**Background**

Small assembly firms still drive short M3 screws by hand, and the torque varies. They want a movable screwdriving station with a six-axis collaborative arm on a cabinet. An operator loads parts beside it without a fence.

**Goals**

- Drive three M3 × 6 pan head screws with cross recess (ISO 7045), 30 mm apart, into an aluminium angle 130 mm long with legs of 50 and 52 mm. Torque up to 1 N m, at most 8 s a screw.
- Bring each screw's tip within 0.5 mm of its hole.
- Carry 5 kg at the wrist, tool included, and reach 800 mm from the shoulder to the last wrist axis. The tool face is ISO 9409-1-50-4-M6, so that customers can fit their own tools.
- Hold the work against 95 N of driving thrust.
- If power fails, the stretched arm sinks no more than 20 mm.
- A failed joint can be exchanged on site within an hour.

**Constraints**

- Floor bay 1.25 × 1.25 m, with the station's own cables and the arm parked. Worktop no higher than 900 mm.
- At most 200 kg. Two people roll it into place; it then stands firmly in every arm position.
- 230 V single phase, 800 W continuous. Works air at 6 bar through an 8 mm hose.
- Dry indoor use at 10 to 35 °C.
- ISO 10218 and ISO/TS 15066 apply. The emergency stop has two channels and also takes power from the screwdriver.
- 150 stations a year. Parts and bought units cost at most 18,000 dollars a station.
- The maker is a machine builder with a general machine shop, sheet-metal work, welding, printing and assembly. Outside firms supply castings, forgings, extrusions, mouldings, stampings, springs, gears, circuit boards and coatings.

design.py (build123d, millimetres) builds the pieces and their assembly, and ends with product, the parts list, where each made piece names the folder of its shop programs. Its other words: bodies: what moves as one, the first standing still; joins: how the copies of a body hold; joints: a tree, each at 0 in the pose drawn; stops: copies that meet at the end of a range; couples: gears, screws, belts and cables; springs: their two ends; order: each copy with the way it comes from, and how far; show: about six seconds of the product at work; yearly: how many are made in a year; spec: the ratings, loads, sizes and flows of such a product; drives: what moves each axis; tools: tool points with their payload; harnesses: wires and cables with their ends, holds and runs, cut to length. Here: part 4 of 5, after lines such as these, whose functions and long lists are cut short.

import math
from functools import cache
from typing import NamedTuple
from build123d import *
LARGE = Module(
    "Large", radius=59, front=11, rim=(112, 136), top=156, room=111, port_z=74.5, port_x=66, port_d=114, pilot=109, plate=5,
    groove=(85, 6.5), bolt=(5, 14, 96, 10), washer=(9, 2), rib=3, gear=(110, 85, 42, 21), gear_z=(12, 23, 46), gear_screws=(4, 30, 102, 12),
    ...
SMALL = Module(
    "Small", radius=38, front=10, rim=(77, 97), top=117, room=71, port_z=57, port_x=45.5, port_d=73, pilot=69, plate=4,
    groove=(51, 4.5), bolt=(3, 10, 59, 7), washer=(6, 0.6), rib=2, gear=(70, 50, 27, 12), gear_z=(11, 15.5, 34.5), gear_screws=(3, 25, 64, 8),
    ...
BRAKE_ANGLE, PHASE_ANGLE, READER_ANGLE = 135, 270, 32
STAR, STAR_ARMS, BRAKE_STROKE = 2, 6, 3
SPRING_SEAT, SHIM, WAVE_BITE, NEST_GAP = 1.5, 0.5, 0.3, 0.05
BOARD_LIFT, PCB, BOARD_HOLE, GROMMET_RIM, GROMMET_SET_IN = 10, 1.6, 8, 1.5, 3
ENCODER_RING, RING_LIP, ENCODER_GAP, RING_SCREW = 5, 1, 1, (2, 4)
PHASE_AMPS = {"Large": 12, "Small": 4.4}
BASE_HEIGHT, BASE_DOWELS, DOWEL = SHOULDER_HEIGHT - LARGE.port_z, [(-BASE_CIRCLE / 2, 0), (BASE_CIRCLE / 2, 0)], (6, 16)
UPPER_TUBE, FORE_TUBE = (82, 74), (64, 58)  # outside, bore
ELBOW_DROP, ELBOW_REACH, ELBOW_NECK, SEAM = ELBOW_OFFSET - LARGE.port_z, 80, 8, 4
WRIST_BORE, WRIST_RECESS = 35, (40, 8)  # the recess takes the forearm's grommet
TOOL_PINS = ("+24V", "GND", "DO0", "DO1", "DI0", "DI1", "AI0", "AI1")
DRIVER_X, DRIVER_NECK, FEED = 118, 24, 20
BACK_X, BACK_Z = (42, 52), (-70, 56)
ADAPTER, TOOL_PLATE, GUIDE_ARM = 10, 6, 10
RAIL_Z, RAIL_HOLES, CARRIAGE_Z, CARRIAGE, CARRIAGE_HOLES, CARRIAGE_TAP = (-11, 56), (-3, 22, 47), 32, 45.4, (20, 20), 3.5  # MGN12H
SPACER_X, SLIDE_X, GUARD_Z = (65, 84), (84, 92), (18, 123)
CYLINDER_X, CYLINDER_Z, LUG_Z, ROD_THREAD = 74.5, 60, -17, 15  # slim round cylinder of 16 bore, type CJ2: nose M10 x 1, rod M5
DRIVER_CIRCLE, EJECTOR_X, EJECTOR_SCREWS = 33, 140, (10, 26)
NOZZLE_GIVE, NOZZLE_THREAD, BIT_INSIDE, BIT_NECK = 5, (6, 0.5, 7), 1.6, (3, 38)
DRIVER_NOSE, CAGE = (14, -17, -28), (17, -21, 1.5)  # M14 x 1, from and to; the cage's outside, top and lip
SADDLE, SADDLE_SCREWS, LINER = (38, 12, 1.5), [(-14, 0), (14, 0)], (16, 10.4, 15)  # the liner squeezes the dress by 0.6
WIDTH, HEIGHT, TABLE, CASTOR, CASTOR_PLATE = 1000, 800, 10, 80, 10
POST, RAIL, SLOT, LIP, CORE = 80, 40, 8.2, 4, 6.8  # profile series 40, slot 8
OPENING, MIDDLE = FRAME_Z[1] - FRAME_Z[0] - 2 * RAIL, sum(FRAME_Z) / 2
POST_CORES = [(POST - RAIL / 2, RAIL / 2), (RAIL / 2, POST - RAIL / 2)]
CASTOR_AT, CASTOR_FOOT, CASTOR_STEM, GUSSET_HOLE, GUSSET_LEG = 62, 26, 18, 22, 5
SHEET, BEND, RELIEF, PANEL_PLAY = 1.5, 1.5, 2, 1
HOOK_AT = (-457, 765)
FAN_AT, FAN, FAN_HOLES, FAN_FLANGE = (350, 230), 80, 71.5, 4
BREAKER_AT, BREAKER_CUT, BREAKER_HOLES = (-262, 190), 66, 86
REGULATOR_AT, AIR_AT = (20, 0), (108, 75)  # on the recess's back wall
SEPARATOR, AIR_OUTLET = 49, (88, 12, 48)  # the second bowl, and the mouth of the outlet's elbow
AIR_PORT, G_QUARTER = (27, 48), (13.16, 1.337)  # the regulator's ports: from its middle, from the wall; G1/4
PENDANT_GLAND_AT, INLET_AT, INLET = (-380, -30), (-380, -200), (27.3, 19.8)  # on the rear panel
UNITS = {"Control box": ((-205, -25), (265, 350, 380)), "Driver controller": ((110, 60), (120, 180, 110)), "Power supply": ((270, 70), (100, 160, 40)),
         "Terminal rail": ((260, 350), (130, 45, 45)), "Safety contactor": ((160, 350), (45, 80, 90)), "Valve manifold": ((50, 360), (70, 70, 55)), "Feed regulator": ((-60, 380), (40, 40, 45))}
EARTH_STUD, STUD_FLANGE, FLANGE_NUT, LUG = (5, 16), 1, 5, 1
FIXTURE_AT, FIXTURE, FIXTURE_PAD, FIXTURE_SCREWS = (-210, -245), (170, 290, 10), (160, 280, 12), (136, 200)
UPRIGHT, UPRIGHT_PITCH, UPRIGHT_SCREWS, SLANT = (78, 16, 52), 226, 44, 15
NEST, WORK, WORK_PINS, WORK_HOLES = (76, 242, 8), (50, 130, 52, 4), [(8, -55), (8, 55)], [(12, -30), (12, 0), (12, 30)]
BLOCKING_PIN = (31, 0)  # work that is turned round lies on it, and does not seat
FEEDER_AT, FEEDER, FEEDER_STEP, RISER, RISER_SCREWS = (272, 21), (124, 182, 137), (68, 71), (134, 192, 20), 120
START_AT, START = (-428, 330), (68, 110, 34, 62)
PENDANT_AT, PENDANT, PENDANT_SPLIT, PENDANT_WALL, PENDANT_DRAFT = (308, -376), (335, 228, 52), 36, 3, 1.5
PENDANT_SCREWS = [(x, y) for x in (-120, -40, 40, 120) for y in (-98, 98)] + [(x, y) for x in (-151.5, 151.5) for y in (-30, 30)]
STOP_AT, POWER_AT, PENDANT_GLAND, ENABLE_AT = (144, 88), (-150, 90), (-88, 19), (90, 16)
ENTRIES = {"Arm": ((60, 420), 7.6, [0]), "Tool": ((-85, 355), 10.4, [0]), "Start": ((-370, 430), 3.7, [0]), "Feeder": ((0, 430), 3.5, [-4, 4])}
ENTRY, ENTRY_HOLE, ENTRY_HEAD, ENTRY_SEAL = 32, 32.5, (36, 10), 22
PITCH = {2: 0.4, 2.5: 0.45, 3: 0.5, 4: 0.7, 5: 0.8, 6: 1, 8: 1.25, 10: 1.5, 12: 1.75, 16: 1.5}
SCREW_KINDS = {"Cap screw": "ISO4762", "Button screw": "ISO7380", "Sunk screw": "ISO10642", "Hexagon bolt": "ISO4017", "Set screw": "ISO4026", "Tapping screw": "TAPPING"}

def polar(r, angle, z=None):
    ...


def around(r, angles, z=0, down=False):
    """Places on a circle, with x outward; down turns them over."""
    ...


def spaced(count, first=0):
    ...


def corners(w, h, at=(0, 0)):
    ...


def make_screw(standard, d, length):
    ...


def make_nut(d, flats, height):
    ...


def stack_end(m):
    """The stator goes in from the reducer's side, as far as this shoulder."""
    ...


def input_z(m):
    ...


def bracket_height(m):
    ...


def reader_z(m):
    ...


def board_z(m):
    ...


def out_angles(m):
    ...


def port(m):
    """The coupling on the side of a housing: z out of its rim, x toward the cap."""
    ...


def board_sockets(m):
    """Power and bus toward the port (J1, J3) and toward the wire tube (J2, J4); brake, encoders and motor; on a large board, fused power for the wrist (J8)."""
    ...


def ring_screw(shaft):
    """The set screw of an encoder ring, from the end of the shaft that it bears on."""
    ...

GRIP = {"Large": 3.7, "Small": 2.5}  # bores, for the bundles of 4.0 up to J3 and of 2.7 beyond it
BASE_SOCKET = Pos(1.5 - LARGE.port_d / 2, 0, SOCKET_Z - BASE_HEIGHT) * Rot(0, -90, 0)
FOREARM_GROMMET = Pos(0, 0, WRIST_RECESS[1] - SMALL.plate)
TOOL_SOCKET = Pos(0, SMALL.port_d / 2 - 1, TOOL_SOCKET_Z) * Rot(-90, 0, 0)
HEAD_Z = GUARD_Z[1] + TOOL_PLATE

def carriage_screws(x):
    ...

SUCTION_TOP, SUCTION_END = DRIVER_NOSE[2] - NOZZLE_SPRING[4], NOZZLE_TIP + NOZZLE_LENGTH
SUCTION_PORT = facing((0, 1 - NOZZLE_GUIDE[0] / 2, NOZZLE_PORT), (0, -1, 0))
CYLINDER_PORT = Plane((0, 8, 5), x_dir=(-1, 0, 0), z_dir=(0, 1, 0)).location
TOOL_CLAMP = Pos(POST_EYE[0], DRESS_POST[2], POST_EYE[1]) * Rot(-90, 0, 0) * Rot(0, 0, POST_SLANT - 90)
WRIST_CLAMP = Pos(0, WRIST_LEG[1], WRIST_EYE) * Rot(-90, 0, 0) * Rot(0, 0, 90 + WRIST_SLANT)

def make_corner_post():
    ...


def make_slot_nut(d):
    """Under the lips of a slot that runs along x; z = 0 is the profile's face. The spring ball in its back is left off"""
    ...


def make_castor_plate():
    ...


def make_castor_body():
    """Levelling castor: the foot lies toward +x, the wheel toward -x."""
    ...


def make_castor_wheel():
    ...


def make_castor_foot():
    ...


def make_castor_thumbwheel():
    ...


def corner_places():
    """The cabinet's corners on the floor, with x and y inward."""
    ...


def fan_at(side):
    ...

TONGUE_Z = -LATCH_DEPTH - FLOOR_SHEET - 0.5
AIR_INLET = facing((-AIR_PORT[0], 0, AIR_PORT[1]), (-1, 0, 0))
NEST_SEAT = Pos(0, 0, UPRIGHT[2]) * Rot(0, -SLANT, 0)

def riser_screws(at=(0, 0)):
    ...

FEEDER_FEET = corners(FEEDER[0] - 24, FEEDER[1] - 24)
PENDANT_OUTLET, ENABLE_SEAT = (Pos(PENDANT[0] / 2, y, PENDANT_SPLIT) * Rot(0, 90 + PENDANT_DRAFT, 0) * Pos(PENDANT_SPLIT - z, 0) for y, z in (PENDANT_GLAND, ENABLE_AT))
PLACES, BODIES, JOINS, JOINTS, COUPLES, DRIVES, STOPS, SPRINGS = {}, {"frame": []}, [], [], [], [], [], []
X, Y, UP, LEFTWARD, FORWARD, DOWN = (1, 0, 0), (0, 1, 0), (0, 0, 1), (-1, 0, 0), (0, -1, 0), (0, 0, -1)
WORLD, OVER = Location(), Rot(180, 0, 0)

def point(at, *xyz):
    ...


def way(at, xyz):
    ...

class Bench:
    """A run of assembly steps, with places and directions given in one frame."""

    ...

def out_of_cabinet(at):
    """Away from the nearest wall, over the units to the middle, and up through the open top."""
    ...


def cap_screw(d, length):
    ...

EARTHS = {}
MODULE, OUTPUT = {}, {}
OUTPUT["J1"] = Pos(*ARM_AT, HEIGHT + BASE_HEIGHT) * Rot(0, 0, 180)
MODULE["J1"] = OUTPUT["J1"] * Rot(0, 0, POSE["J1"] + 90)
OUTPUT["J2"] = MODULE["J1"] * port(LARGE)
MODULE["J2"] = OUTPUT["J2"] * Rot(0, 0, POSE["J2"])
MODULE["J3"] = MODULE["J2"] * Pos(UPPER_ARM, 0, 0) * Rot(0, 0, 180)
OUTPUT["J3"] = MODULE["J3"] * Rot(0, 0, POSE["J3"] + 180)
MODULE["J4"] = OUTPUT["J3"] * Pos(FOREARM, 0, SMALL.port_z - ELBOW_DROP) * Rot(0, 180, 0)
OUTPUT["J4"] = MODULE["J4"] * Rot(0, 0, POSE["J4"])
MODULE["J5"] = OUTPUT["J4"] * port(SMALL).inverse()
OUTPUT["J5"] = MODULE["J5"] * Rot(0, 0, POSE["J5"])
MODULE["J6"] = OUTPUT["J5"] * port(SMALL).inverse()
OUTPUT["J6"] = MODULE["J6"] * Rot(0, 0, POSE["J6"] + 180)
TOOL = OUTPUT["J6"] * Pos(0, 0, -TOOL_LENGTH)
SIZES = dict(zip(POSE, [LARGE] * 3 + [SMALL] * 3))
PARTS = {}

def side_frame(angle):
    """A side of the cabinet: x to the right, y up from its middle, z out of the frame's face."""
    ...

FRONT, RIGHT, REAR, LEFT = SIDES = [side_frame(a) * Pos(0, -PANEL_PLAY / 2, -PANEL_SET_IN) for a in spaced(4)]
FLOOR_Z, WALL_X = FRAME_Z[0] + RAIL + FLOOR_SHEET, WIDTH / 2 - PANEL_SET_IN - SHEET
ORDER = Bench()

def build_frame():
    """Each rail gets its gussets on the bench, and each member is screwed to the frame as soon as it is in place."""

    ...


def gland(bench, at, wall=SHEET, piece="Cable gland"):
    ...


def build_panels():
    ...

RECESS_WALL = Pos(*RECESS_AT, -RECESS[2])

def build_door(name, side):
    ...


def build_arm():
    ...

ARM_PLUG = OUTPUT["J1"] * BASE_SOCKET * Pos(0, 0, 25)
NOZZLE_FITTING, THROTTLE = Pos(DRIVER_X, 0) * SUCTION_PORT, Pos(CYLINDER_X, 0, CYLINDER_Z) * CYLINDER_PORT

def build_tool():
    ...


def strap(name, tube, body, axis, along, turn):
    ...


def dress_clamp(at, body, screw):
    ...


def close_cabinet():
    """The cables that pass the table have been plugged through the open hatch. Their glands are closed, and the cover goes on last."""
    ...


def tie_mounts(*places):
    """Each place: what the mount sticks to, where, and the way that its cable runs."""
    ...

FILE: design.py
def build_table_top():
    fixture = Bench(Pos(*FIXTURE_AT, HEIGHT + FIXTURE_PAD[2]))
    fixture.fit("Fixture plate")
    fixture.fit("Fixture upright", *[Pos(0, j * UPRIGHT_PITCH / 2, FIXTURE[2]) for j in (-1, 1)])
    fixture.screw("Sunk screw M6x20", *[Pos(*xy) * OVER for xy in corners(UPRIGHT_SCREWS, UPRIGHT_PITCH)])
    seat = Pos(0, 0, FIXTURE[2]) * NEST_SEAT
    nest = fixture.fit("Fixture nest", seat)
    fixture.screw("Sunk screw M6x20", *[seat * Pos(*xy, NEST[2]) for xy in corners(UPRIGHT_SCREWS, UPRIGHT_PITCH)])
    JOINS.extend([pin, nest, "press"] for pin in fixture.screw("Dowel", *[seat * Pos(*xy) for xy in (*WORK_PINS, BLOCKING_PIN)]))
    ORDER.fit("Fixture pad", Pos(*FIXTURE_AT, HEIGHT))
    ORDER.mount("fixture", fixture)
    ORDER.screw("Sunk screw M6x30", *[fixture.at * Pos(*xy, FIXTURE[2]) for xy in corners(*FIXTURE_SCREWS)])
    JOINS.append([ORDER.fit("Workpiece", fixture.at * seat * Pos(0, 0, NEST[2]), side=way(seat, UP)), nest, "rests"])

    riser = ORDER.fit("Feeder riser", Pos(*FEEDER_AT, HEIGHT))
    ORDER.screw(cap_screw(6, 20), *[Pos(*xy, HEIGHT + RISER[2] - 8) for xy in riser_screws(FEEDER_AT)], then=lambda _: [[0, 0, 15], [300, 0, 0]])
    feeder = [ORDER.place(piece, FEEDER_PLACE)[0] for piece in ("Feeder", "Feeder rail", "Feeder display")]
    feeder += ORDER.place("Feeder cover", *[FEEDER_PLACE * Pos(x, 0) for x in (-FEEDER[0] / 2, FEEDER[0] / 2 - SHEET)])
    feet = ORDER.place("Feeder foot", *[FEEDER_PLACE * Pos(*xy) for xy in FEEDER_FEET])
    ORDER.steps.append({"put": feeder + feet, "path": [[0, 0, 5], [0, 60, 0], [150, 0, 0]]})
    box = Pos(*START_AT, HEIGHT)
    start = [*ORDER.place("Start case", box), *ORDER.place("Start lid", box), *ORDER.place("Start button", box * Pos(0, -22, START[3])), *ORDER.place("Reset button", box * Pos(0, 22, START[3]))]
    ORDER.move(start)

    pendant, lid = Bench(PENDANT_PLACE), Bench(PENDANT_PLACE)
    shell = pendant.fit("Pendant shell")
    gland(pendant, PENDANT_OUTLET, PENDANT_WALL, "Pendant gland")
    pendant.fit("Enabling switch", ENABLE_SEAT, side=way(ENABLE_SEAT, UP))
    pendant.fit("Switch nut", ENABLE_SEAT * Pos(0, 0, -PENDANT_WALL) * OVER * Rot(0, 0, 30), side=way(ENABLE_SEAT, DOWN), travel=22)
    pendant.fit("Pendant panel")
    lid.fit("Pendant bezel")
    stop = Pos(*STOP_AT, PENDANT[2])
    lid.move([*lid.place("Stop switch", stop), *lid.place("Stop button", stop)])
    lid.fit("Stop nut", stop * Pos(0, 0, -PENDANT_WALL) * OVER, side=DOWN)
    lid.fit("Power button", Pos(*POWER_AT, PENDANT[2]))
    lid.fit("Switch nut", Pos(*POWER_AT, PENDANT[2] - PENDANT_WALL) * OVER, side=DOWN)
    pendant.mount("bezel", lid)
    pendant.screw("Tapping screw 2.9x9.5", *[Pos(*xy, PENDANT_SPLIT - PENDANT_WALL) * OVER for xy in PENDANT_SCREWS])
    ORDER.mount("pendant", pendant)
    JOINS.extend([*([foot, riser, "rests"] for foot in feet), [start[0], "Table-1", "rests"], [shell, "Table-1", "rests"]])


FEEDER_PLACE, PENDANT_PLACE = Pos(*FEEDER_AT, HEIGHT + RISER[2] + 5), Pos(*PENDANT_AT, HEIGHT)

build_frame()
build_panels()
TIE_MOUNTS = {
    "mains in": tie_mounts(*(("Right panel-1", (WALL_X, y, 700), FORWARD) for y in (200, -150))),
    "mains out": tie_mounts(("Right panel-1", (WALL_X, -274, 380), DOWN), *(("Floor-1", (400, y, FLOOR_Z), Y) for y in (-120, 120))),
    "left fan": tie_mounts(*(("Floor-1", (x, 440, FLOOR_Z), LEFTWARD) for x in (120, -110, -340)), ("Left panel-1", (-WALL_X, 285, 330), UP)),
    "right fan": tie_mounts(("Floor-1", (400, 290, FLOOR_Z), X), ("Right panel-1", (WALL_X, 292, 300), UP)),
    "feeder": tie_mounts(("Floor-1", (200, 262, FLOOR_Z), LEFTWARD)),
}
WIRED, EARTHED = TIE_MOUNTS["feeder"][0][0], "Latch tongue-2"
build_door("left", -1)
build_door("right", 1)
for _, seat, body in EARTHS.values():
    ORDER.screw("Serrated nut M5", seat * Pos(0, 0, LUG), body=body, then=out_of_cabinet)
ORDER.fit("Table", Pos(0, 0, HEIGHT))
ORDER.screw("Sunk screw M8x25", *[corner * Pos(*xy, HEIGHT) for corner in corner_places() for xy in POST_CORES])
build_arm()
build_tool()
SENSOR_TIE = TOOL * Pos(SLIDE_X[0] + 11, -5, HEAD_Z) * Rot(0, 0, -90)
TIE_MOUNTS["sensors"] = [(*ORDER.screw("Tie mount", SENSOR_TIE, body="slide"), SENSOR_TIE)]
JOINS.append([TIE_MOUNTS["sensors"][0][0], "Head plate-1", "glue"])
build_table_top()
LAID = ORDER.fit("Cable hook", side_frame(90) * Pos(HOOK_AT[0], HOOK_AT[1] - MIDDLE), side=X)  # the cables through the table follow this step
JOINS.append([LAID, "Corner post-2", "glue"])
UPPER_AXIS, FORE_AXIS = MODULE["J2"] * Pos(0, 0, LARGE.port_z), OUTPUT["J3"] * Pos(0, 0, -ELBOW_DROP)
CLAMPS = {"high fork": dress_clamp(TOOL * TOOL_CLAMP, "slide", 8), "wrist": dress_clamp(MODULE["J6"] * WRIST_CLAMP, "wrist 2", 6)}
STRAPS = [strap("Upper", UPPER_TUBE, "upper arm", UPPER_AXIS, 145, 0), *(strap("Forearm", FORE_TUBE, "forearm", FORE_AXIS, along, turn) for along, turn in ((150, 20), (280, 55)))]
close_cabinet()


# ---- Wiring
# Rails
#   230 V, 10 A: mains inlet, breaker, terminal rail; from there to control box and power supply, and through the safety contactor to the driver controller.
#   PE: from the inlet to its own screw on the galvanised floor; from there a lead to the terminal rail, to each side panel and to the door surround, from the rail to the rear panel, and from the surround
#   to each door and from the rear panel to its cover. Toothed slot nuts carry it from the floor through the frame to the bolts of table and arm, whose seats are left bare.
#   48 V, 12 A and 24 A for 5 s: control box, behind its safety relay; arm cable, base socket, then from board to board in AWG16: J1, J2, J3.
#   J2 at peak torque and full speed takes 17 A, and J2 and J3 together, lifting 5 kg at full speed, 14 A.
#   48 V, 5 A: behind the slow fuse F1 of J3's board, terminal J8, in AWG20: J4, J5, J6 and the tool board, which has a fuse of 1 A.
#   12 V 1 A, 5 V and 3.3 V: made on each drive board for its gate drivers, brake, encoders and controller. 24 V 0.8 A: tool board to tool socket.
#   24 V, 2.2 A: power supply, for both fans and the feeder. 24 V, 3 A: the control box's I/O, for pendant, start box, valves and contactor coils.
# Loads
#   Each joint's motor: the bridge of its own drive board, terminal J7, harness "motor". Its brake: switch Q7, socket J5, harness "brake".
#   Its two encoders: socket J6, harness "encoders". The boards talk on the twisted CAN pair (J3, J4), which ends in 120 ohm on the tool board.
#   The brake's socket is a JST ZH, the bus's are JST PH and the encoders' is a JST SH, so that no lead mates with another's socket.
#   Screwdriver: driver controller, "Tool dress". Feed cylinder and ejector: the two valves, hoses in "Tool dress"; the feed's air passes
#   its own regulator ("Feed air") and the speed controller on the cylinder. Fans, feeder: "24 V".
#   Slide up and screw held: reed switch and vacuum switch, "Tool sensors", on the tool board's DI0 and DI1. Screw waiting: "Feeder signal".
#   Power button, and the enabling switch's two channels: "Pendant cable".
#   Emergency stop: two channels in "Pendant cable" to the safety relay. At once it drops the valves and RUN, and each channel drops one coil of the
#   safety contactor ("Contactor coils"), which takes both poles of the mains from the driver controller. The mirror contacts lie in the relay's reset loop, so that
#   a welded pole bars the next start. The relay lets the drives stop the arm, and after 0.5 s cuts the 48 V; the brake pins then fall in.
HARNESSES = []
FREE_LENGTHS = {
    "Large motor": [65], "Large brake": [50], "Large encoders": [55], "Small motor": [50], "Small brake": [40], "Small encoders": [45],
    "Base leads": [90], "Base to J1": [90, 150, 24, 31], "J1 to J2": [24, 27, 65, 150, 24, 31], "J2 to J3": [24, 27, 425, 24, 27], "J3 to J4": [23, 31, 150, 360, 55, 12, 27],
    "J4 to J5": [14, 28, 112, 45, 12, 27], "J5 to J6": [14, 28, 110, 45, 12, 27], "J6 to tool": [14, 28, 110, 3, 32, 12],
    "Tool socket": [17], "Mains in": [620, 365, 165], "Mains out": [230, 345, 250, 295],
    "Inlet earth": [185], "Terminal earth": [125], "Rear panel earth": [225], "Right panel earth": [145], "Left panel earth": [145], "Surround earth": [120], "Hatch earth": [420],
    "Left door earth": [215], "Right door earth": [215], "Control box mains": [440], "Contactor mains": [200], "Driver controller mains": [190], "Power supply mains": [235], "Contactor coils": [435],
    "24 V left fan": [535, 240, 240, 335, 320], "24 V right fan": [190, 210, 350], "24 V feeder": [165, 830, 615], "Feeder signal": [585, 630], "Start cable": [515, 90], "Valve cable": [280],
    "Driver signals": [340], "Air supply": [85, 515], "Feed air": [100], "Arm cable": [550, 350], "Pendant cable": [650, 2020, 41, 100, 180, 210, 395],
    "Tool dress": [315, 310, 260, 400, 555, 440, 135, 590, 330, 42, 85, 95], "Tool sensors": [210, 85, 90], "Suction hose": [430],
}


def end(on, by, at, xyz, out, row=None, **more):
    return {"on": on, "by": by, "at": point(at, *xyz), "out": way(at, out), **({"row": way(at, row)} if row else {}), **more}


def hold(at, xyz, along, **how):
    return {"at": point(at, *xyz), "along": way(at, along), **how}


def gripped(at, xyz, along, copy):
    """A hold by a split piece that is closed round the bundle once this is laid."""
    return hold(at, xyz, along, by=copy, after=copy)


def led(at, *places):
    return [point(at, *xyz) for xyz in places]


def harness(name, ends, runs, holds=None, lengths=None, **more):
    """Each end or hold in a run but the last is followed by its free length."""
    free = iter(FREE_LENGTHS.get(lengths or name, ()))
    for run in runs:
        via = run["via"] if isinstance(run, dict) else run
        via[:-1] = [item for stop in via[:-1] for item in ([stop, next(free, 0)] if isinstance(stop, str) else [stop])]
    HARNESSES.append({"name": name, "ends": ends, "holds": holds or {}, "runs": runs, **more})


def straight(nets, colours, size, amps):
    """Wires from the pins of end a to the like pins of end b."""
    return [[net, f"a.{k}", f"b.{k}", f"{size} {colour}", amps] for k, (net, colour) in enumerate(zip(nets.split(), colours.split()), 1)]


def cable(kind, d, start, finish, nets, colours, amps):
    cores = [[net, str(k), str(k), *((f"{colour} 0.14 mm2", 0.02) if net.startswith("HALL") else (colour, 0 if net == "PE" else amps))] for k, (net, colour) in enumerate(zip(nets.split(), colours.split()), 1)]
    return {"kind": kind, "d": d, "from": start, "to": finish, "cores": cores}


def wire_module(axis):
    """Motor, brake and encoders reach the top of the board through the notches in its edge."""
    m, at, parts = SIZES[axis], MODULE[axis], PARTS[axis]
    r, top, winding = m.board_r, board_z(m) + PCB, stack_end(m) + m.stator[4]
    coil = (m.brake_r + m.solenoid[0] / 2, m.carrier_z[1] + bracket_height(m) + 4)
    for name, ref, start, by, angle, root, out, bends, wires in (
        ("motor", "J7", "stator", "lead", PHASE_ANGLE, (m.stator[1] / 2 - 2, winding), polar(0.5, PHASE_ANGLE, 1), [(m.stator[1] / 2 + 4, m.carrier_z[1] + 2), (r, top - 12), (r, top - 2)],
         straight("U V W", "red white black", f"{POWER_WIRE[m.name]} PTFE", PHASE_AMPS[m.name])),
        ("brake", "J5", "solenoid", "lead", BRAKE_ANGLE, coil, polar(1, BRAKE_ANGLE, 0), [(r, top - 2), (r - 1, top + 10), (r - 5, top + 14)],
         straight("+12V BRAKE", "red black", "AWG26 PTFE", 0.2)),
        ("encoders", "J6", "reader", "JST SH 6", READER_ANGLE, (m.brake_r, reader_z(m) + PCB + 1.5), polar(1, READER_ANGLE, 0), [(r, top - 2), (r - 1, top + 9), (r - 4, top + 13)],
         straight("+5V GND ENC_A ENC_B ENC_CLK ENC_DATA", "red black white orange violet blue", "AWG28 PTFE", 0.1)),
    ):
        ends = {"a": end(parts[start], by, at, polar(root[0], angle, root[1]), out, polar(1, angle + 90, 0)), "b": {"board": parts["board"], "ref": ref, "out": way(at, UP), "after": parts["last"]}}
        if name == "motor":
            ends["b"] |= {"out": way(at, polar(1, angle, 0)), "amps": 13.5}
        harness(f"{axis} {name}", ends, [["a", *led(at, *[polar(radius, angle, z) for radius, z in bends]), "b"]], lengths=f"{m.name} {name}", wires=wires, after=parts["reader"])


def board_side(axis, side, tag):
    """One end of a link in the chain of power and bus: ends, holds, the two short branches, and the way out to the coupling."""
    m, at, parts = SIZES[axis], MODULE[axis], PARTS[axis]
    top, sockets, fork, grommet = board_z(m) + PCB, board_sockets(m), f"fork {tag}", parts["grommets"][side]
    power, bus = ("J1", "J3") if side == "port" else ("J8" if axis == "J3" else "J2", "J4")
    ends = {f"power {tag}": {"board": parts["board"], "ref": power, "out": way(at, X), "amps": 17, "after": grommet},
            f"bus {tag}": {"board": parts["board"], "ref": bus, "keyed": "both carry the same bus", "fitted_in_place": side == "tube" and m is SMALL, "after": grommet}}
    x = m.board_r - GROMMET_SET_IN if side == "port" else 0
    holds = {fork: gripped(at, (x, 0, top - PCB / 2), DOWN, grommet)}
    if side == "port":
        out = [fork, *led(at, (x + 2, 0, m.port_z + 14), (m.port_x - m.plate - 3, 0, m.port_z))]
    else:
        out, holds["mouth"] = [fork, "mouth"], gripped(at, (0, 0, -m.plate), DOWN, parts["bush"])
    return ends, holds, [[f"power {tag}", fork], twisted(f"bus {tag}", point(at, (sockets[bus][0] + x) / 2, sockets[bus][1] / 2, top + 14), fork)], out


def twisted(*via):
    """The bus is a twisted pair all the way, and the power pair is laid up with it."""
    return {"via": list(via), "cover": "twisted"}


def bus_wires(size, amps, rail="+48V", pins=("power a.1", "power a.2", "bus a.1", "bus a.2"), to=("power b.1", "power b.2", "bus b.1", "bus b.2")):
    """Fine-stranded: they bear 1700 and 2500 degrees a metre, where the large and small joints ask 1300 and 1800."""
    wires = ((rail, f"{size} PTFE flex red", amps), ("GND", f"{size} PTFE flex black", amps), ("CANH", "AWG26 PTFE flex white", 0.1), ("CANL", "AWG26 PTFE flex blue", 0.1))
    return [[net, start, finish, wire, load] for (net, wire, load), start, finish in zip(wires, pins, to)]


def wire_arm():
    """Each link is drawn through its open tube on the bench, and stays with that module for good. Its finished tail hangs from the output flange, is led through
    the next port's channel as the two are coupled, and is plugged on the next board. Only a small tube is too narrow for the bus plug at the module's own end."""
    ends, holds, runs, out = board_side("J1", "tube", "b")
    pair, pins = OUTPUT["J1"] * Pos(12, 0, 8 - BASE_HEIGHT), {name: [f"{name}.{k}" for k in range(1, 5)] for name in ("socket", "plug")}
    harness("Base leads", {"socket": end("Base socket-1", "lead", OUTPUT["J1"] * BASE_SOCKET, (0, 0, -14), DOWN, Y), "plug": end("Table-1", "Mini-Fit 2x2", pair, (0, 0, 0), FORWARD, X, amps=13, mates="Base to J1.plug", after="@J1")},
            [twisted("socket", *led(pair, (-34, -12, 17), (-18, -32, 6)), "plug")], wires=bus_wires("AWG16", 12, pins=pins["socket"], to=pins["plug"]), after="Base socket-1")
    ends["plug"] = end("Table-1", "Mini-Fit 2x2", pair, (0, 0, 0), Y, X, amps=13, mates="Base leads.plug", after="@J1")  # high-current contacts
    harness("Base to J1", ends, [twisted("plug", *led(pair, (-12, 32, 3), (-24, 16, 10)), *out[::-1]), *runs], holds, wires=bus_wires("AWG16", 12, pins=pins["plug"]), after=PARTS["J1"]["last"])
    forearm = [*led(OUTPUT["J3"], (20, 0, 10 - ELBOW_DROP), (ELBOW_REACH, 0, -ELBOW_DROP)), "collar"]
    collar = {"collar": gripped(MODULE["J4"] * port(SMALL) * FOREARM_GROMMET, (0, 0, 0), DOWN, "Forearm grommet-1")}
    for first, second, laid, between, *power in (
        (("J1", "port"), ("J2", "tube"), PARTS["J2"]["last"], [], "AWG16", 11), (("J2", "port"), ("J3", "port"), "Spring pin-2", [], "AWG16", 8),
        (("J3", "tube"), ("J4", "port"), PARTS["J3"]["last"], forearm, "AWG20", 4, "WRIST>+48V"),
        (("J4", "tube"), ("J5", "port"), PARTS["J4"]["last"], [], "AWG20", 3), (("J5", "tube"), ("J6", "port"), PARTS["J5"]["last"], [], "AWG20", 2),
    ):
        a, b = board_side(*first, "a"), board_side(*second, "b")
        harness(f"{first[0]} to {second[0]}", a[0] | b[0], [*a[2], twisted(*a[3], *between, *b[3][::-1]), *b[2]], a[1] | b[1] | (collar if between else {}), wires=bus_wires(*power), after=laid)
    ends, holds, runs, out = board_side("J6", "tube", "a")
    ends |= {"power b": {"board": "Tool board-1", "ref": "J1", "out": way(OUTPUT["J6"], Y)}, "bus b": {"board": "Tool board-1", "ref": "J2", "out": way(OUTPUT["J6"], X)}}
    for stop in (ends["power b"], ends["bus b"]):
        stop["after"] = "Tool ring-1"
    holds["fork b"] = hold(OUTPUT["J6"], (0, 0, -SMALL.plate - 3), DOWN)
    harness("J6 to tool", ends, [*runs, twisted(*out, "fork b"), ["fork b", *led(OUTPUT["J6"], (6, 3, -11), (7, 10, -13), (1, 9, -15)), "power b"], twisted("fork b", "bus b")], holds, wires=bus_wires("AWG20", 0.5), after=PARTS["J6"]["last"])
    harness("Tool socket", {"a": end("Tool socket-1", "lead", OUTPUT["J6"] * TOOL_SOCKET, (0, 0, -6), DOWN, X, pitch=0.8), "b": {"board": "Tool board-1", "ref": "J3", "fitted_in_place": True}}, [["a", "b"]],
            wires=straight(" ".join(TOOL_PINS), "grey white blue red orange violet pink brown", "AWG28 PTFE", 0.6), after="Tool board-1")


def unit_end(name, by, x, z, **more):
    """A socket in the rear face of a unit on the floor."""
    middle, size = UNITS[name]
    return end(f"{name}-1", by, Pos(*middle, FLOOR_Z), (x, size[1] / 2, z), Y, X, **more)


def terminal(x, y=0, name="Terminal rail"):
    middle, size = UNITS[name]
    return end(f"{name}-1", "ferrule", Pos(*middle, FLOOR_Z), (x, y, size[2]), UP, X, pitch=6)


def entry(name, hole=0):
    xy, _, holes = ENTRIES[name]
    return {"entry": hold(Pos(*xy, HEIGHT), (0, holes[hole], ENTRY_HEAD[1] / 2), UP, by=f"{name} entry insert-1", after=f"@{name.lower()} entry")}


def lug(sheet, name, out):
    stud, seat, _ = EARTHS[sheet, name]
    return {**end(stud, "ring M5", seat, (0, 0, 0), X, UP), "out": out}


def wire_cabinet():
    inlet, breaker, mains = REAR * Pos(*INLET_AT), RIGHT * Pos(BREAKER_AT[0] - 12, BREAKER_AT[1], -45), ("L N PE", "brown blue green-yellow")
    harness("Mains in", {"a": end("Mains inlet-1", "spade 6.3", inlet, (0, -3, -20), DOWN, X, pitch=14), "b": end("Breaker-1", "ferrule", breaker, (0, 29, 0), Y, X, pitch=18)},
            [{"via": ["a", *ties("mains in"), "b"], "cover": "sleeve"}], ties("mains in"), wires=straight("L_IN N_IN", mains[1], "1.5 mm2 600 V", 4), after=WIRED)
    harness("Mains out", {"a": end("Breaker-1", "ferrule", breaker, (0, -29, 0), FORWARD, X, pitch=18), "b": terminal(48)},
            [{"via": ["a", *ties("mains out"), "b"], "cover": "sleeve"}], ties("mains out"), wires=straight("L N", mains[1], "1.5 mm2 600 V", 4), after=WIRED)
    for name, start, finish, *bends in (
        ("Inlet", end("Mains inlet-1", "spade 6.3", inlet, (0, 5, -20), DOWN, X), lug("Floor", "inlet", FORWARD)),
        ("Terminal", lug("Floor", "terminals", LEFTWARD), terminal(60)), ("Rear panel", terminal(32), lug("Rear panel", "rear", DOWN)),
        ("Right panel", lug("Floor", "right", FORWARD), lug("Right panel", "right", FORWARD)), ("Left panel", lug("Floor", "left", FORWARD), lug("Left panel", "left", FORWARD)),
        ("Surround", lug("Floor", "front", X), lug("Door surround", "front", X)),
        ("Hatch", lug("Rear panel", "hatch", UP), lug("Hatch cover", "hatch", UP), point(REAR, 290, 60, -25)),
        ("Left door", lug("Door surround", "left", DOWN), lug("Left door", "left", UP), point(FRONT, -345, -25, -70)),
        ("Right door", lug("Door surround", "right", DOWN), lug("Right door", "right", UP), point(FRONT, 345, -25, -70)),
    ):
        harness(f"{name} earth", {"a": start, "b": finish}, [["a", *bends, "b"]], wires=[["PE", "a.1", "b.1", "2.5 mm2 flex green-yellow"]], after=EARTHED)
    for name, start, finish, amps in (
        ("Control box", terminal(-48), unit_end("Control box", "C13", 90, 50), 3), ("Power supply", terminal(12), unit_end("Power supply", "ferrule", -25, 20, pitch=8), 0.3),
        ("Contactor", terminal(-18), terminal(0, 0, "Safety contactor"), 1.1), ("Driver controller", terminal(0, -30, "Safety contactor"), unit_end("Driver controller", "C13", 35, 30), 1.1),
    ):
        nets = "L_SAFE N_SAFE PE" if name == "Driver controller" else mains[0]
        harness(f"{name} mains", {"a": start, "b": finish}, [["a", "b"]], cables=[cable("3x1.0 mains cable", 6.8, "a", "b", nets, mains[1], amps)], after=WIRED)
    harness("Contactor coils", {"a": unit_end("Control box", "pluggable 3.81 6", 90, 200), "b": terminal(0, 30, "Safety contactor")}, [["a", "b"]],
            cables=[cable("6x0.25 screened cable", 5.6, "a", "b", "K1 K1_0V K2 K2_0V MIRROR_OUT MIRROR_IN", "brown white green yellow grey pink", 0.1)], after=WIRED)
    ends = {name: end(fan, "lead", side * Pos(*fan_at(k)), (0, -FAN / 2, -20), FORWARD, X) for name, fan, side, k in (("left", "Fan-1", LEFT, -1), ("right", "Fan-2", RIGHT, 1))}
    for name, x, *bends in (("left", 5, [300, 270, FLOOR_Z + 10], [345, 330, FLOOR_Z + 8], [335, 425, FLOOR_Z + 8]), ("right", 38)):
        harness(f"24 V {name} fan", {"a": unit_end("Power supply", "ferrule", x, 12, pitch=5), "b": ends[name]}, [["a", *bends, *ties(f"{name} fan"), "b"]], ties(f"{name} fan"),
                cables=[cable("2x0.25 cable", 3.8, "a", "b", "+24V 0V", "red black", 0.1)], after=WIRED)
    behind = [(30, 450, 55), (110, 462, 12), (240, 410, 4), (295, 250, 6)]  # over the table, round the arm's cable
    harness("24 V feeder", {"a": unit_end("Power supply", "ferrule", 21, 28, pitch=5), "b": end("Feeder-1", "barrel", FEEDER_PLACE, (28, FEEDER[1] / 2, 20), Y)},
            [["a", "tie 1", [40, 280, 230], [0, 420, 620], "entry", *led(Pos(0, -6, HEIGHT), *behind), "b"]], ties("feeder") | entry("Feeder"),
            cables=[cable("2x0.25 cable", 3.8, "a", "b", "+24V 0V", "red black", 0.5)], after=LAID)
    harness("Feeder signal", {"a": unit_end("Control box", "pluggable 3.81 2", -30, 320), "b": end("Feeder-1", "jack", FEEDER_PLACE, (44, FEEDER[1] / 2, 20), Y)},
            [["a", "entry", *led(Pos(6, 4, HEIGHT), *behind), "b"]], entry("Feeder", 1), cables=[cable("2x0.25 cable", 3.8, "a", "b", "READY IO_0V", "white blue", 0.02)], after=LAID)
    harness("Start cable", {"a": unit_end("Control box", "pluggable 3.81 3", -90, 320), "b": end("Start case-1", "lead", Pos(*START_AT, HEIGHT), (0, START[1] / 2, 22), Y, X)},
            [["a", "entry", "b"]], entry("Start"), cables=[cable("3x0.25 cable", 4, "a", "b", "IO_24V START RESET", "brown black white", 0.02)], after=LAID)
    harness("Valve cable", {"a": unit_end("Control box", "pluggable 3.81 4", 20, 50), "b": end("Valve manifold-1", "M8 4", VALVES, (-35, -22, 30), LEFTWARD, Y)}, [["a", "b"]],
            cables=[cable("4x0.25 cable", 4.4, "a", "b", "FEED FEED_0V SUCK SUCK_0V", "brown white blue black", 0.1)], after=WIRED)
    harness("Feed air", {"a": end("Valve manifold-1", "fitting", VALVES, (-20, 20, 55), UP), "b": end("Feed regulator-1", "fitting", FEED_AIR, (20, 0, 27), X)}, [["a", "b"]],
            cables=[{"kind": "black PU hose", "d": 4, "from": "a", "to": "b"}], after=WIRED)
    harness("Driver signals", {"a": unit_end("Control box", "M12 4", 90, 120), "b": unit_end("Driver controller", "M12 4", 35, 85)}, [["a", "b"]],
            cables=[cable("4x0.25 screened cable", 5, "a", "b", "RUN DONE FAULT IO_0V", "brown white black blue", 0.02)], after=WIRED)
    wall = RIGHT * RECESS_WALL
    harness("Air supply", {"a": end("Filter regulator-1", "fitting", wall * Pos(*REGULATOR_AT), AIR_OUTLET, Y), "b": end("Valve manifold-1", "fitting", VALVES, (20, 0, 55), UP)}, [["a", "gland", "b"]],
            {"gland": hold(wall, (*AIR_AT, 8), DOWN, by="Hose gland-1")}, cables=[{"kind": "PU hose 6x4 blue", "d": 6, "from": "a", "to": "b"}], after=WIRED)


def ties(name):
    return {f"tie {k}": hold(at, (0, 0, 8), X, tie=mount) for k, (mount, at) in enumerate(TIE_MOUNTS[name], 1)}

def wire_outside():
    x, y = ENTRIES["Arm"][0]
    cores = [["+48V", "1", "1", "red", 12], ["GND", "2", "2", "black", 12], ["CANH", "3", "3", "white 0.25 mm2", 0.1], ["CANL", "4", "4", "blue 0.25 mm2", 0.1]]
    harness("Arm cable", {"a": unit_end("Control box", "M17 4", 30, 320), "b": end("Base socket-1", "M17 4", ARM_PLUG, (0, 0, 58), UP, drawn="Arm plug-1")},
            [["a", "entry", [x + 45, y - 5, HEIGHT + 60], [190, 370, HEIGHT + 55], [205, 300, HEIGHT + 35], "b"]], entry("Arm"),
            cables=[{"kind": "2x1.5 and twisted pair, screened cable", "d": 8, "from": "a", "to": "b", "cores": cores}], after=LAID)

    outlet = PENDANT_PLACE * PENDANT_OUTLET
    nets = "IO_24V IO_0V DATA+ DATA- " + " ".join(f"{contact}_OUT {contact}_IN" for contact in ("STOP1", "STOP2", "ENABLE1", "ENABLE2", "POWER"))
    colours = "red blue white orange brown violet grey pink black yellow green white-red white-blue white-black"
    ends = {"a": unit_end("Control box", "M17 17", 95, 280, fitted_in_place=True, after="@pendant"), "b": {"by": "strip", **hold(outlet, (0, 0, -16), DOWN)},
            "panel": end("Pendant panel-1", "JST PH 4", PENDANT_PLACE, (70, -60, PENDANT_SPLIT - 2), DOWN, Y),
            "stop": end("Stop switch-1", "solder", PENDANT_PLACE * Pos(*STOP_AT, PENDANT[2]), (0, -10, -20), FORWARD, X, pitch=3),
            "enable": end("Enabling switch-1", "solder", PENDANT_PLACE * ENABLE_SEAT, (0, 0, -20), DOWN, Y, pitch=3),
            "power": end("Power button-1", "solder", PENDANT_PLACE * Pos(*POWER_AT, PENDANT[2]), (0, 0, -22), DOWN, X, pitch=5)}
    # The pendant's cable hangs by its weight, without the set of its coil
    loop = [[585, -468, 795], [602, -475, 700], [575, -440, 500], [560, -420, 340], [560, -317, 150], [575, -120, 35], [585, 120, 20], [570, 350, 70], [540, 500, 200], [520, 570, 350], [440, 595, 405]]
    pins = [f"{name}.{k}" for name in ("panel", "stop", "enable", "power") for k in range(1, 5)]
    branches = (("stop", (135, -70, 22), (137, 30, 26)), ("enable", (130, -70, 15), (128, 70, 14)), ("power", (125, -70, 14), (100, -25, 14), (-60, 25, 14), (-135, 55, 14)))
    harness("Pendant cable", ends, [["a", "wall", *loop[::-1], "gland", "b"], ["b", "panel"],
                                    *({"via": ["b", *led(PENDANT_PLACE, *bends), name], "cover": "sleeve"} for name, *bends in branches)],
            {"wall": hold(REAR, (*PENDANT_GLAND_AT, 8), UP, by="Cable gland-1", after="@pendant"), "gland": hold(outlet, (0, 0, 25), DOWN, by="Pendant gland-1")},
            cables=[cable("14x0.2 twisted pairs, screened cable", 8, "a", "b", nets, colours, 0.5)],
            wires=[[net, f"b.{k}", pin, f"AWG24 {colour}", 0.5] for k, (net, pin, colour) in enumerate(zip(nets.split(), pins, colours.split()), 1)], after="Pendant gland-1")

    x, y = ENTRIES["Tool"][0]
    ends = {"controller": unit_end("Driver controller", "M17 8", -35, 85), "driver": end("Driver-1", "mould", TOOL, (DRIVER_X - 7, 0, HEAD_Z + 31), LEFTWARD, Y),
            "regulator": end("Feed regulator-1", "fitting", FEED_AIR, (-20, 0, 27), LEFTWARD), "cylinder": end("Speed controller-1", "fitting", TOOL * THROTTLE, (0, 38, 7), Y),
            "suction valve": end("Valve manifold-1", "fitting", VALVES, (-20, -20, 55), UP), "ejector": end("Ejector-1", "fitting", TOOL, (EJECTOR_X - 18, 50, HEAD_Z + 7), LEFTWARD)}
    holds = {"low fork": hold(WORLD, (x + 40, y, 420), UP), **entry("Tool"), **{name: gripped(at, (0, 0, LINER[0] / 2), Y, liner) for name, (liner, at) in CLAMPS.items()},
             **{f"strap {k}": gripped(at, (0, 0, 0), UP, strap) for k, (strap, at) in enumerate(STRAPS, 1)}}
    trunk = ["low fork", "entry", [-70, 420, 900], [-15, 450, 985], [5, 350, 1012], [-25, 240, 1012], "strap 1",
             *led(UPPER_AXIS, (240, -40, -90), (320, -45, -170)), point(FORE_AXIS, 75, -5, -65), "strap 2", "strap 3",
             [120, 130, 1225], [120, 205, 1230], [45, 200, 1255], [20, 90, 1250], [60, -25, 1190],
             "wrist", *led(MODULE["J6"], (-35, 55, 150), (-25, 35, 225), (-40, -10, 200)), "high fork"]
    harness("Tool dress", ends, [["controller", "low fork"], ["regulator", "low fork"], ["suction valve", "low fork"], {"via": trunk, "cover": "spiral"},
                                 ["high fork", "driver"], ["high fork", *led(TOOL, (84, 12, 150)), "cylinder"], ["high fork", "ejector"]], holds,
            cables=[cable("3x0.34 and 5x0.14 screened robot cable", 5.3, "controller", "driver", "DRV_U DRV_V DRV_W HALL_5V HALL_0V HALL_A HALL_B HALL_C", colours, 3.5),
                    *({"kind": "black PU hose", "d": 4, "from": start, "to": finish} for start, finish in (("regulator", "cylinder"), ("suction valve", "ejector")))], after=LAID)
    ends = {"plug": end("Tool socket-1", "M8 8", OUTPUT["J6"] * TOOL_SOCKET, (0, 0, 9), UP, Y, exit=way(TOOL, X)),
            "slide": end("Slide switch-1", "lead", TOOL, (CYLINDER_X, -12, CYLINDER_Z + 25), UP, X), "vacuum": end("Ejector-1", "lead", TOOL, (EJECTOR_X, -12, HEAD_Z + 7), FORWARD, X)}
    leads = {"slide": (("+24V", "brown"), ("DI0", "blue")), "vacuum": (("+24V", "brown"), ("GND", "blue"), ("DI1", "black"))}
    harness("Tool sensors", ends, [["plug", *led(TOOL, (45, 60, 45), (75, 62, 105), (93, 35, 136)), "tie 1", *led(TOOL, (86, -34, 128), (76, -26, 104)), "slide"], ["tie 1", *led(TOOL, (116, -40, 137)), "vacuum"]],
            ties("sensors"),
            cables=[{"kind": f"{len(cores)}x0.14 robot cable", "d": 2.8, "from": "plug", "to": name,
                     "cores": [[net, str(TOOL_PINS.index(net) + 1), str(k), colour, 0.03] for k, (net, colour) in enumerate(cores, 1)]} for name, cores in leads.items()])
    harness("Suction hose", {"a": end("Ejector-1", "fitting", TOOL, (EJECTOR_X, 88, HEAD_Z + 7), Y), "b": end("Hose fitting-1", "fitting", TOOL * NOZZLE_FITTING, (0, 0, 16), UP)},
            [["a", *led(TOOL, (168, 112, 125), (178, 20, 85), (135, -62, 5), (112, -70, -75)), "b"]], cables=[{"kind": "white PU hose", "d": 4, "from": "a", "to": "b"}])


VALVES, FEED_AIR = (Pos(*UNITS[name][0], FLOOR_Z) for name in ("Valve manifold", "Feed regulator"))
POWER_WIRE = {"Large": "AWG16", "Small": "AWG20"}
for axis in SIZES:
    wire_module(axis)
wire_arm()
wire_cabinet()
wire_outside()


# ---- The list of pieces
ALUMINIUM, CAST, PROFILE, STEEL_SHEET = "aluminium 6061-T6", "aluminium A356", "aluminium 6063-T6", "steel DC01"
ORANGE, BLACK, WHITE, SILVER, ANODISED = "#ee8420 paint", "#1c1d20 paint", "#e6eaea paint", "aluminium", "#1c1d20 anodised"
PIECES = {}


def made(material, finish, *names, **more):
    for name in names:
        PIECES[name] = {"folder": name.lower().replace(" ", "_"), "material": material, "finish": finish, **more}


def bought(unit, *parts):
    """The pieces of one unit: name, material, finish, grams and, if it has any, threads."""
    for name, material, finish, grams, *threads in parts:
        PIECES[name] = {"bought": unit, "material": material, "finish": finish, "grams": grams, **({"threads": threads} if threads else {})}


def thread(d, at, depth, male=False, pitch=None):
    """A thread from a place down its z."""
    return {"male": male, "d": d, "pitch": pitch or PITCH[d], "from": point(at, 0, 0, 0), "to": point(at, 0, 0, -depth)}


for m, reducer, motor, grams in (
    (LARGE, "flat high-torque unit 25, 101 to 1, average 140 N m, peak 207 N m", "85 x 26, bore 51, fast winding, 48 V, 1.8 N m at 12 A, peak 5 N m, 2600 rpm", (1030, 790, 200, 525, 216, 18, 28, 13, 3.3, 19, 3.3, 3.7, 1.8, 22)),
    (SMALL, "flat high-torque unit 14, 101 to 1, average 14 N m, peak 34 N m", "50 x 14, bore 26, 48 V, 0.42 N m at 4.4 A, peak 1.2 N m, 3800 rpm", (340, 190, 100, 114, 49, 12, 16, 5, 1, 9, 2.1, 1, 0.7, 7)),
):
    size = m.name
    made(CAST, ORANGE, f"{size} housing")
    made("PC-ABS", "#222326 plastic", f"{size} cap")
    made("aluminium 7075-T6", ANODISED, f"{size} output flange")
    made("stainless steel 303", "stainless steel", f"{size} rotor shaft", f"{size} spring seat")
    made(ALUMINIUM, SILVER, f"{size} wire tube", f"{size} carrier", f"{size} brake bracket")
    made(STEEL_SHEET, "blackened steel", f"{size} bearing clamp")
    made("acetal (POM)", "black plastic", f"{size} cover ring")
    made("rubber NBR", "black rubber", f"{size} band")
    made("foam", "black rubber", f"{size} cap gasket")
    made("steel C45", "blackened steel", f"{size} brake star")
    made("FR4", "green", f"{size} drive board")
    bought(f"strain wave reducer with crossed roller bearing, lip seal and a seat for the input bearing, {reducer}",
           (f"{size} reducer ring", "alloy steel", "grey steel", grams[0]),
           (f"{size} reducer output", "bearing steel", "bright steel", grams[1], *[thread(m.out_screws[0], at, 10) for at in around(m.out_screws[2] / 2, out_angles(m), m.gear_z[0], down=True)]),
           (f"{size} wave generator", "alloy steel", "bright steel", grams[2], *[thread(m.rotor_screws[0], at, 8) for at in around(m.rotor_screws[2] / 2, spaced(m.rotor_screws[3], 45), input_z(m))]))
    bought(f"frameless torque motor {motor}", (f"{size} stator", "laminated silicon steel", "copper", grams[3]), (f"{size} rotor", "steel ring with neodymium magnets", "nickel", grams[4]))
    bought(f"dual magnetic ring encoder {m.bearing[1] + 10}, 5 V, incremental on the rotor, absolute 19 bit on the output",
           *((f"{size} {name} encoder ring", "steel", "blackened steel", mass, thread(RING_SCREW[0], ring_screw(shaft), RING_SCREW[1]))
             for name, mass, shaft in (("motor", grams[5], m.bearing[1]), ("output", grams[6], m.tube_bearing[1]))), (f"{size} encoder reader", "FR4", "green", grams[7]))
    bought("sealed ball bearing {}-2RS C3, {} x {} x {}".format(*m.tube_bearing),
           *((f"{size} tube bearing {name}", "bearing steel", "steel", round(share * grams[8], 1)) for name, share in (("inner", 0.3), ("outer", 0.7))))
    bought(f"tubular pull solenoid {m.solenoid[0]} x {m.solenoid[1]}, 12 V 2 W, with return spring and guided locking pin {m.brake[0]}, stroke {BRAKE_STROKE}",
           (f"{size} brake solenoid", "steel", "nickel", grams[9], thread(m.solenoid[2], Pos(), m.solenoid[3], True, 1)), (f"{size} brake pin", "hardened steel", "steel", grams[10]))
    bought(f"hexagon bolt M{m.bolt[0]} x {m.bolt[1]}, class 8.8, with captive hardened washer {m.washer[0]} x {m.washer[1]}",
           (f"Washer bolt M{m.bolt[0]}x{m.bolt[1]}", "steel, class 8.8", "blackened steel", grams[11], thread(m.bolt[0], Pos(), m.bolt[1] - m.washer[1], True)))
    bought(f"hexagon standoff M3 x {m.reader_lift}, male and female",
           (f"{size} reader standoff", "brass", "nickel", round(m.reader_lift * 0.22, 1), thread(3, Pos(), 6, True), thread(3, Pos(0, 0, m.reader_lift), 6)))
    bought(f"slit rubber strain relief grommet for hole {BOARD_HOLE}, plate {PCB}, bore {GRIP[size]}", (f"{size} board grommet", "rubber", "grey rubber", 0.6))
    bought(f"hexagon standoff M3 x {m.post[1]}, female-female", (f"{size} cap post", "brass", "nickel", m.post[1] * 0.2, thread(3, OVER, 6), thread(3, Pos(0, 0, m.post[1]), 6)))
    PIECES[f"{size} wave spring"] = {"bought": "nested flat-wire wave spring {} x {}, strip {}, {} turns, free height {}, fitted height {} at {} N".format(*m.spring, *m.preload),
                                     "material": "spring steel", "finish": "steel", "flexible": True}
    bought(f"shim ring {m.bearing[1]} x {m.shim} x {SHIM}, hardened spring steel, DIN 988", (f"{size} shim", "spring steel", "steel", grams[12]))
    bought("sealed ball bearing {}-2RS C3, {} x {} x {}".format(*m.bearing),
           *((f"{size} bearing {name}", "bearing steel", "steel", round(share * grams[13], 1)) for name, share in (("inner", 0.3), ("outer", 0.7))))
    PIECES[f"{size} circlip"] = {"bought": f"shaft circlip DIN 471 {m.bearing[1]} x {m.clip[1]}", "material": "spring steel", "finish": "blackened steel", "flexible": True}

for name, mouth, size, grams in (("Large tube", LARGE.tube[1], "Large", 0.6), ("Elbow tube", LARGE.tube[1], "Small", 0.7), ("Small tube", SMALL.tube[1], "Small", 0.3), ("Forearm", WRIST_BORE, "Small", 7)):
    bought(f"slit rubber strain relief bush for hole {mouth}, bore {GRIP[size]}", (f"{name} grommet", "rubber", "grey rubber", grams))
made(CAST, ORANGE, "Elbow")
made(ALUMINIUM, ORANGE, "Upper tube", "Forearm tube")
made(ALUMINIUM, ANODISED, "Base", "Wrist collar", "Seam ring", "Tool ring", "Tool flange", "Driver plate", "Head plate")
made(ALUMINIUM, SILVER, "Heat bridge", "Tube end", "Adapter plate", "Back plate", "Rod lug", "Slide block", "Slide plate", "Dress post")
made(ALUMINIUM, SILVER, "Table", "Castor plate", "Fixture plate", "Fixture upright", "Fixture nest", "Feeder riser")
made(ALUMINIUM, SILVER, "Guide arm", threads=[thread(12, Pos(DRIVER_X, 0, BACK_Z[0]), GUIDE_ARM - 3, False, 1)])
made("stainless steel 420", "stainless steel", "Nozzle", threads=[thread(NOZZLE_THREAD[0], Pos(0, 0, SUCTION_END + NOZZLE_THREAD[2]), NOZZLE_THREAD[2] - 1.5, True, NOZZLE_THREAD[1])])
made("stainless steel 303", "stainless steel", "Suction tube", threads=[thread(NOZZLE_THREAD[0], Pos(0, 0, SUCTION_END) * OVER, NOZZLE_THREAD[2] + 2, False, NOZZLE_THREAD[1])])
made("brass C360", "nickel", "Nozzle guide", threads=[thread(12, Pos(0, 0, BACK_Z[0] + 2), 8, True, 1), thread(5, SUCTION_PORT, 4)])
made("brass C360", "nickel", "Nozzle cage", threads=[thread(DRIVER_NOSE[0], Pos(0, 0, CAGE[1]), 10, False, 1)])
made("spring steel", "steel", "Nozzle spring")
made(STEEL_SHEET, BLACK, "Wrist bracket")
made(PROFILE, SILVER, "Corner post", "Rail", "Cross rail")
PIECES["Workpiece"] = {"bought": "customer's angle bracket", "material": "aluminium", "finish": "#e8e8ec paint", "grams": 135, "prop": True}
made(STEEL_SHEET, WHITE, "Door surround", "Left panel", "Right panel", "Rear panel", "Left door", "Right door", "Recess", "Mullion", "Hatch cover")
made("galvanised steel DX51D", "zinc steel", "Floor")
made("acetal (POM)", "#222326 plastic", "Collar")
made("rubber NBR", "black rubber", "Collar band")
made("acrylic", "#c98a1c plastic", "Guard")
made("phenolic laminate", "#8a4a14 plastic", "Fixture pad")
made("PC-ABS", "#d9572b plastic", "Pendant shell")
made("PC-ABS", "#222326 plastic", "Pendant bezel")
made("FR4", "green", "Tool board")

for name, standard in (("Nut M5", "ISO4032 M5"), ("Lock nut M4", "ISO10511 M4"), ("Castor nut", "ISO4035 M12"), ("Thin nut M5", "ISO4035 M5"),
                       ("Dowel", "ISO2338 6x16"), ("Pin 3x10", "ISO2338 3x10"), ("Pin 3x30", "ISO2338 3x30")):
    PIECES[name] = {"bought": standard}
bought("spring pin 4 x 8, ISO 8752", ("Spring pin", "spring steel", "blackened steel", 0.5))
bought("serrated flange nut M5, class 8, zinc plated, DIN 6923", ("Serrated nut M5", "steel, class 8", "zinc steel", 2.1, thread(5, Pos(0, 0, FLANGE_NUT), FLANGE_NUT)))
bought("weld stud M5 x 16, ISO 13918 PT, steel 4.8, copper plated", ("Earth stud", "mild steel S235", "copper plated steel", 2.1, thread(5, Pos(0, 0, 16), 14, True)))
bought("self-adhesive thermal gap pad 6 x 21 x 3, 5 W/mK", ("Gap pad", "silicone", "grey rubber", 1.1))
bought("shim ring 6 x 12 x 1, steel, DIN 988", ("Panel shim", "steel", "steel", 0.7))
bought("shim ring 10 x 16 x 0.5, steel, DIN 988", ("Cylinder shim", "steel", "steel", 0.5))
bought("rubber edge trim, clip-on, for sheet 2", ("Door stop", "rubber EPDM", "black rubber", 16))
bought("rotary shaft seal 4 x 8 x 2, NBR", ("Bit seal", "rubber NBR", "black rubber", 0.2))
bought("reed switch 24 V with band clip for cylinder 16", ("Slide switch", "PBT", "black plastic", 2))
bought("adhesive cable hook", ("Cable hook", "PA6", "black plastic", 5))
bought("hexagon standoff M3 x 10, male and female", ("Standoff", "brass", "nickel", 2.2, thread(3, Pos(), 6, True), thread(3, Pos(0, 0, BOARD_LIFT), 6)))
bought("spacer sleeve 5 x 2.7 x 4", ("Board spacer", "brass", "nickel", 0.5))
bought("circular socket M17, 4 pins, 20 A, M16 body", ("Base socket", "zinc", BLACK, 45, thread(16, Pos(), 14, True), thread(17, Pos(0, 0, 25), 11, False, 1)))
bought("circular plug M17, 4 pins, 20 A", ("Arm plug", "zinc", "nickel", 80, thread(17, Pos(), 9, True, 1)))
bought("circular socket M8, 8 pins", ("Tool socket", "brass", "nickel", 6, thread(8, Pos(), 6, True, 1)))
bought("profile rail guide MGN12H x 67", ("Guide rail", "bearing steel", "steel", 44), ("Carriage", "bearing steel", "steel", 54, *[thread(3, at, CARRIAGE_TAP) for at in carriage_screws(SPACER_X[0])]))
bought("air cylinder 16 x 20, single acting, pulling, spring return 20 N, rubber bumpers, magnet piston, nose M10 x 1, 6 bar",
       ("Feed cylinder", "stainless steel", "stainless steel", 70, thread(10, Pos(), 8, True, 1), thread(5, CYLINDER_PORT, 4.5)),
       ("Piston rod", "stainless steel", "chrome", 16, thread(5, Pos(0, 0, LUG_Z + 5 - CYLINDER_Z), ROD_THREAD, True)))
bought("electric screwdriver spindle, brushless motor 36 V 150 W, 1.2 N m at 3.5 A, peak 2 N m, 1000 rpm, sprung push-in chuck, nose M14 x 1",
       ("Driver", "aluminium", "stainless steel", 520, thread(DRIVER_NOSE[0], Pos(0, 0, DRIVER_NOSE[1]), DRIVER_NOSE[1] - DRIVER_NOSE[2], True, 1),
        *[thread(3, at, 8) for at in around(DRIVER_CIRCLE / 2, spaced(3), GUARD_Z[0], down=True)]), ("Driver spindle", "hardened steel", "steel", 35))
bought("vacuum ejector with vacuum switch 24 V, nozzle 0.7, push-in 4", ("Ejector", "PBT", "#23284a plastic", 28))
bought("push-in fitting M5 for hose 4", ("Hose fitting", "brass", "nickel", 4, thread(5, Pos(), 3.5, True)))
bought("dual speed controller M5, meter-in and meter-out, low-speed needles, push-in 4", ("Speed controller", "PBT", "#d8d8d4 plastic", 20, thread(5, Pos(), 3.5, True)))
bought("thin lock nut M14 x 1", ("Cage nut", "brass", "nickel", 2, thread(DRIVER_NOSE[0], Pos(0, 0, 3), 3, False, 1)))
bought("die-cast gusset 40 x 40 for slot 8", ("Gusset", "aluminium", SILVER, 38))
for d in (6, 8):
    bought(f"slot nut M{d} for profile 40, slot 8, with spring ball, toothed to cut the anodising", (f"Slot nut M{d}", "steel", "zinc steel", 13, thread(d, Pos(0, 0, 1.2 - LIP), 7.6)))
bought("levelling castor 60, stem M12, 250 kg", ("Castor body", "aluminium", "#e4e1d6 paint", 620, thread(12, Pos(0, 0, CASTOR + CASTOR_STEM), CASTOR_STEM, True)),
       ("Castor wheel", "PA6", "black plastic", 70), ("Castor foot", "steel", "black rubber", 130), ("Castor thumbwheel", "PA6", "#c8321e plastic", 20))
bought("butt hinge 50 x 50, zinc", ("Hinge frame leaf", "zinc", BLACK, 48), ("Hinge door leaf", "zinc", BLACK, 42))
bought("snap-in flush quarter-turn latch 26 x 86 with detent and lift-out handle", ("Latch case", "zinc", "#8d9296 paint", 110), ("Latch spindle", "steel", "chrome", 35, thread(6, Pos(0, 0, TONGUE_Z - 2.8) * OVER, 13.8)))
bought("latch tongue 30, square hole 8", ("Latch tongue", "steel", "zinc steel", 12))
bought("fan 80 x 25, 24 V 2 W", ("Fan", "PBT", "black plastic", 85))  # its rotor is drawn as one with the frame
bought("wire finger guard 80", ("Fan guard", "steel", "chrome", 16))
bought("two-pole circuit breaker and main switch 230 V 10 A, in a panel frame", ("Breaker", "PA6", "#b81820 plastic", 200),
       ("Breaker frame", "PA6", "#d8d8d4 plastic", 60, *[thread(4, Pos(0, j * BREAKER_HOLES / 2), 12) for j in (-1, 1)]))
bought("air filter regulator with mist separator, G1/4, 10 bar", ("Filter regulator", "aluminium", "#c9c7bd paint", 600, *[thread(4, Pos(x, 0) * OVER, 9) for x in (-14, 14)],
                                             thread(10, Pos(0, 0, 56), 10, False, 1), thread(G_QUARTER[0], AIR_INLET, 11, False, G_QUARTER[1])))
bought("push-in fitting G1/4 for hose 8", ("Air inlet", "brass", "nickel", 18, thread(G_QUARTER[0], Pos(), 8, True, G_QUARTER[1])))
bought("pressure gauge 42, back entry M10 x 1, 10 bar", ("Gauge", "steel", BLACK, 60, thread(10, Pos(0, 0, 56), 8, True, 1)))
for name, d in (("Cable gland", 8), ("Hose gland", 6)):
    bought(f"cable gland M16 x 1.5 for {d} mm", (name, "PA6", "black plastic", 8, thread(16, Pos(), 9, True)))
bought("snap-in mains inlet IEC 60320 C14, 250 V 10 A", ("Mains inlet", "PA6", "black plastic", 10))
for name, tube in (("Upper strap", UPPER_TUBE), ("Forearm strap", FORE_TUBE)):
    bought(f"double-loop cable tie, band 6 wide, for tube {tube[0]}", (name, "PA6", "black plastic", 2))
    PIECES[name]["flexible"] = True
bought("two-screw saddle clamp with slit rubber liner, for 11", ("Dress clamp", "steel", "blackened steel", 8), ("Clamp liner", "rubber EPDM", "black rubber", 2))
bought("spacer sleeve 6 x 3.2 x 4.5", ("Bracket spacer", "brass", "nickel", 0.8))
bought("self-clinching nut M4, knurled shank, for hole 5.4", ("Clinch nut", "hardened steel", "zinc steel", 0.7, thread(4, Pos(0, 0, 2), 3.4)))
bought("adhesive cable tie mount 19 x 19", ("Tie mount", "PA6", "white plastic", 1))
bought("brass cable gland M16 x 1.5 with bend guard", ("Pendant gland", "brass", "nickel", 45, thread(16, Pos(), 9, True)))
bought("gland lock nut M16 x 1.5", ("Gland nut", "brass", "nickel", 4, thread(16, Pos(0, 0, 4), 4)))
bought("split cable gland M32 x 1.5, IP54", ("Cable entry", "PA6", "black plastic", 18, thread(ENTRY, Pos(), TABLE + 7, True, 1.5)))
bought("split lock nut M32 x 1.5", ("Entry nut", "PA6", "black plastic", 4, thread(ENTRY, Pos(0, 0, 6), 6, False, 1.5)))
for name, (_, bore, holes) in ENTRIES.items():
    bought(f"slit insert for a split gland M32, {len(holes)} x {bore}", (f"{name} entry insert", "rubber EPDM", "black rubber", 4))
for name, unit, material, finish, grams in (
    ("Control box", "robot control box 230 V 600 W: 48 V 12 A supply, 24 A for 5 s, with electronic fuse and brake chopper, two-channel safety relay with delay, fused 24 V I/O", "steel", BLACK, 15000),
    ("Driver controller", "screwdriver torque controller 230 V 250 W, fused", "steel", "#55595e paint", 1800),
    ("Power supply", "enclosed power supply 230 V to 24 V 2.2 A, fused", "aluminium", SILVER, 380),
    ("Terminal rail", "covered terminal block, L, N and PE, 5 ways each, 20 A", "PA6", "#9a9da0 plastic", 160),
    ("Valve manifold", "manifold of two 3/2 solenoid valves 24 V 2 W", "aluminium", SILVER, 320),
    ("Feed regulator", "miniature pressure regulator 0.5 to 6 bar, with backflow valve, locking knob and gauge, push-in 4", "aluminium", SILVER, 160),
    ("Safety contactor", "redundant safety contactor: two in series, two poles 230 V 10 A, mirror contacts, coils 24 V 2.4 W, PE through terminal", "PA6", "#9a9da0 plastic", 420),
):
    bought(unit, (name, material, finish, grams))
bought("screw presenter for M3, 24 V 12 W, with screw-ready output", ("Feeder", "steel", "#ddd3c8 paint", 2300), ("Feeder cover", "steel", "#77746f paint", 240), ("Feeder rail", "stainless steel", "stainless steel", 90),
       ("Feeder display", "acrylic", "#3a0c10 plastic", 10), ("Feeder foot", "rubber", "black rubber", 2))
bought("push button station, start and reset, 24 V", ("Start case", "ABS", "#2a2d33 plastic", 110), ("Start lid", "ABS", "#f0a818 plastic", 60), ("Start button", "PC", "#2fbf8a plastic", 30), ("Reset button", "PC", "#1d4636 plastic", 30))
bought("touch panel computer 12 inch, 24 V 12 W", ("Pendant panel", "glass", "#cfcbe0 plastic", 850))
bought("emergency stop 22 mm, two NC contacts", ("Stop switch", "PA6", "#f0c818 plastic", 25, thread(22, Pos(), 12, True, 1)), ("Stop button", "PA6", "#c81828 plastic", 10))
bought("short-body stainless push button M16 x 1, momentary, flush, 24 V 2 A", ("Power button", "stainless steel", "stainless steel", 12, thread(16, Pos(), 12, True, 1)))
bought("three-position enabling switch 16 mm, two channels, with rubber boot", ("Enabling switch", "PA6", "black rubber", 14, thread(16, Pos(), 10, True, 1)))
bought("panel nut M16 x 1", ("Switch nut", "brass", "nickel", 3, thread(16, Pos(0, 0, 3), 3, False, 1)))
bought("panel nut M22 x 1", ("Stop nut", "PA6", "black plastic", 2, thread(22, Pos(0, 0, 4), 4, False, 1)))

SCREWS = {}
for name in PLACES:
    kind, _, size = name.rpartition(" ")
    if kind in SCREW_KINDS:
        PIECES[name] = {"bought": f"{SCREW_KINDS[kind]} {size}", **({"finish": "blackened steel"} if kind in ("Cap screw", "Hexagon bolt") else {})}
        SCREWS[name] = (SCREW_KINDS[kind], *map(float, size.lstrip("M").split("x")))


def copies(name, piece=None):
    piece = make_screw(*SCREWS[name]) if piece is None else piece
    return [at * piece for at in PLACES[name]]


if __name__ == "__main__":
    assembly = Compound(children=[
        *copies("Corner post", make_corner_post()),  # Corner post
        *copies("Slot nut M6", make_slot_nut(6)),  # Slot nut M6
        *copies("Castor plate", make_castor_plate()),  # Castor plate
        *copies("Sunk screw M8x25"),  # Sunk screw M8x25
        *copies("Castor body", make_castor_body()),  # Castor body
        *copies("Castor wheel", make_castor_wheel()),  # Castor wheel
        *copies("Castor foot", make_castor_foot()),  # Castor foot
        *copies("Castor thumbwheel", make_castor_thumbwheel()),  # Castor thumbwheel
        *copies("Castor nut", make_nut(12, 18, 6)),  # Castor nut
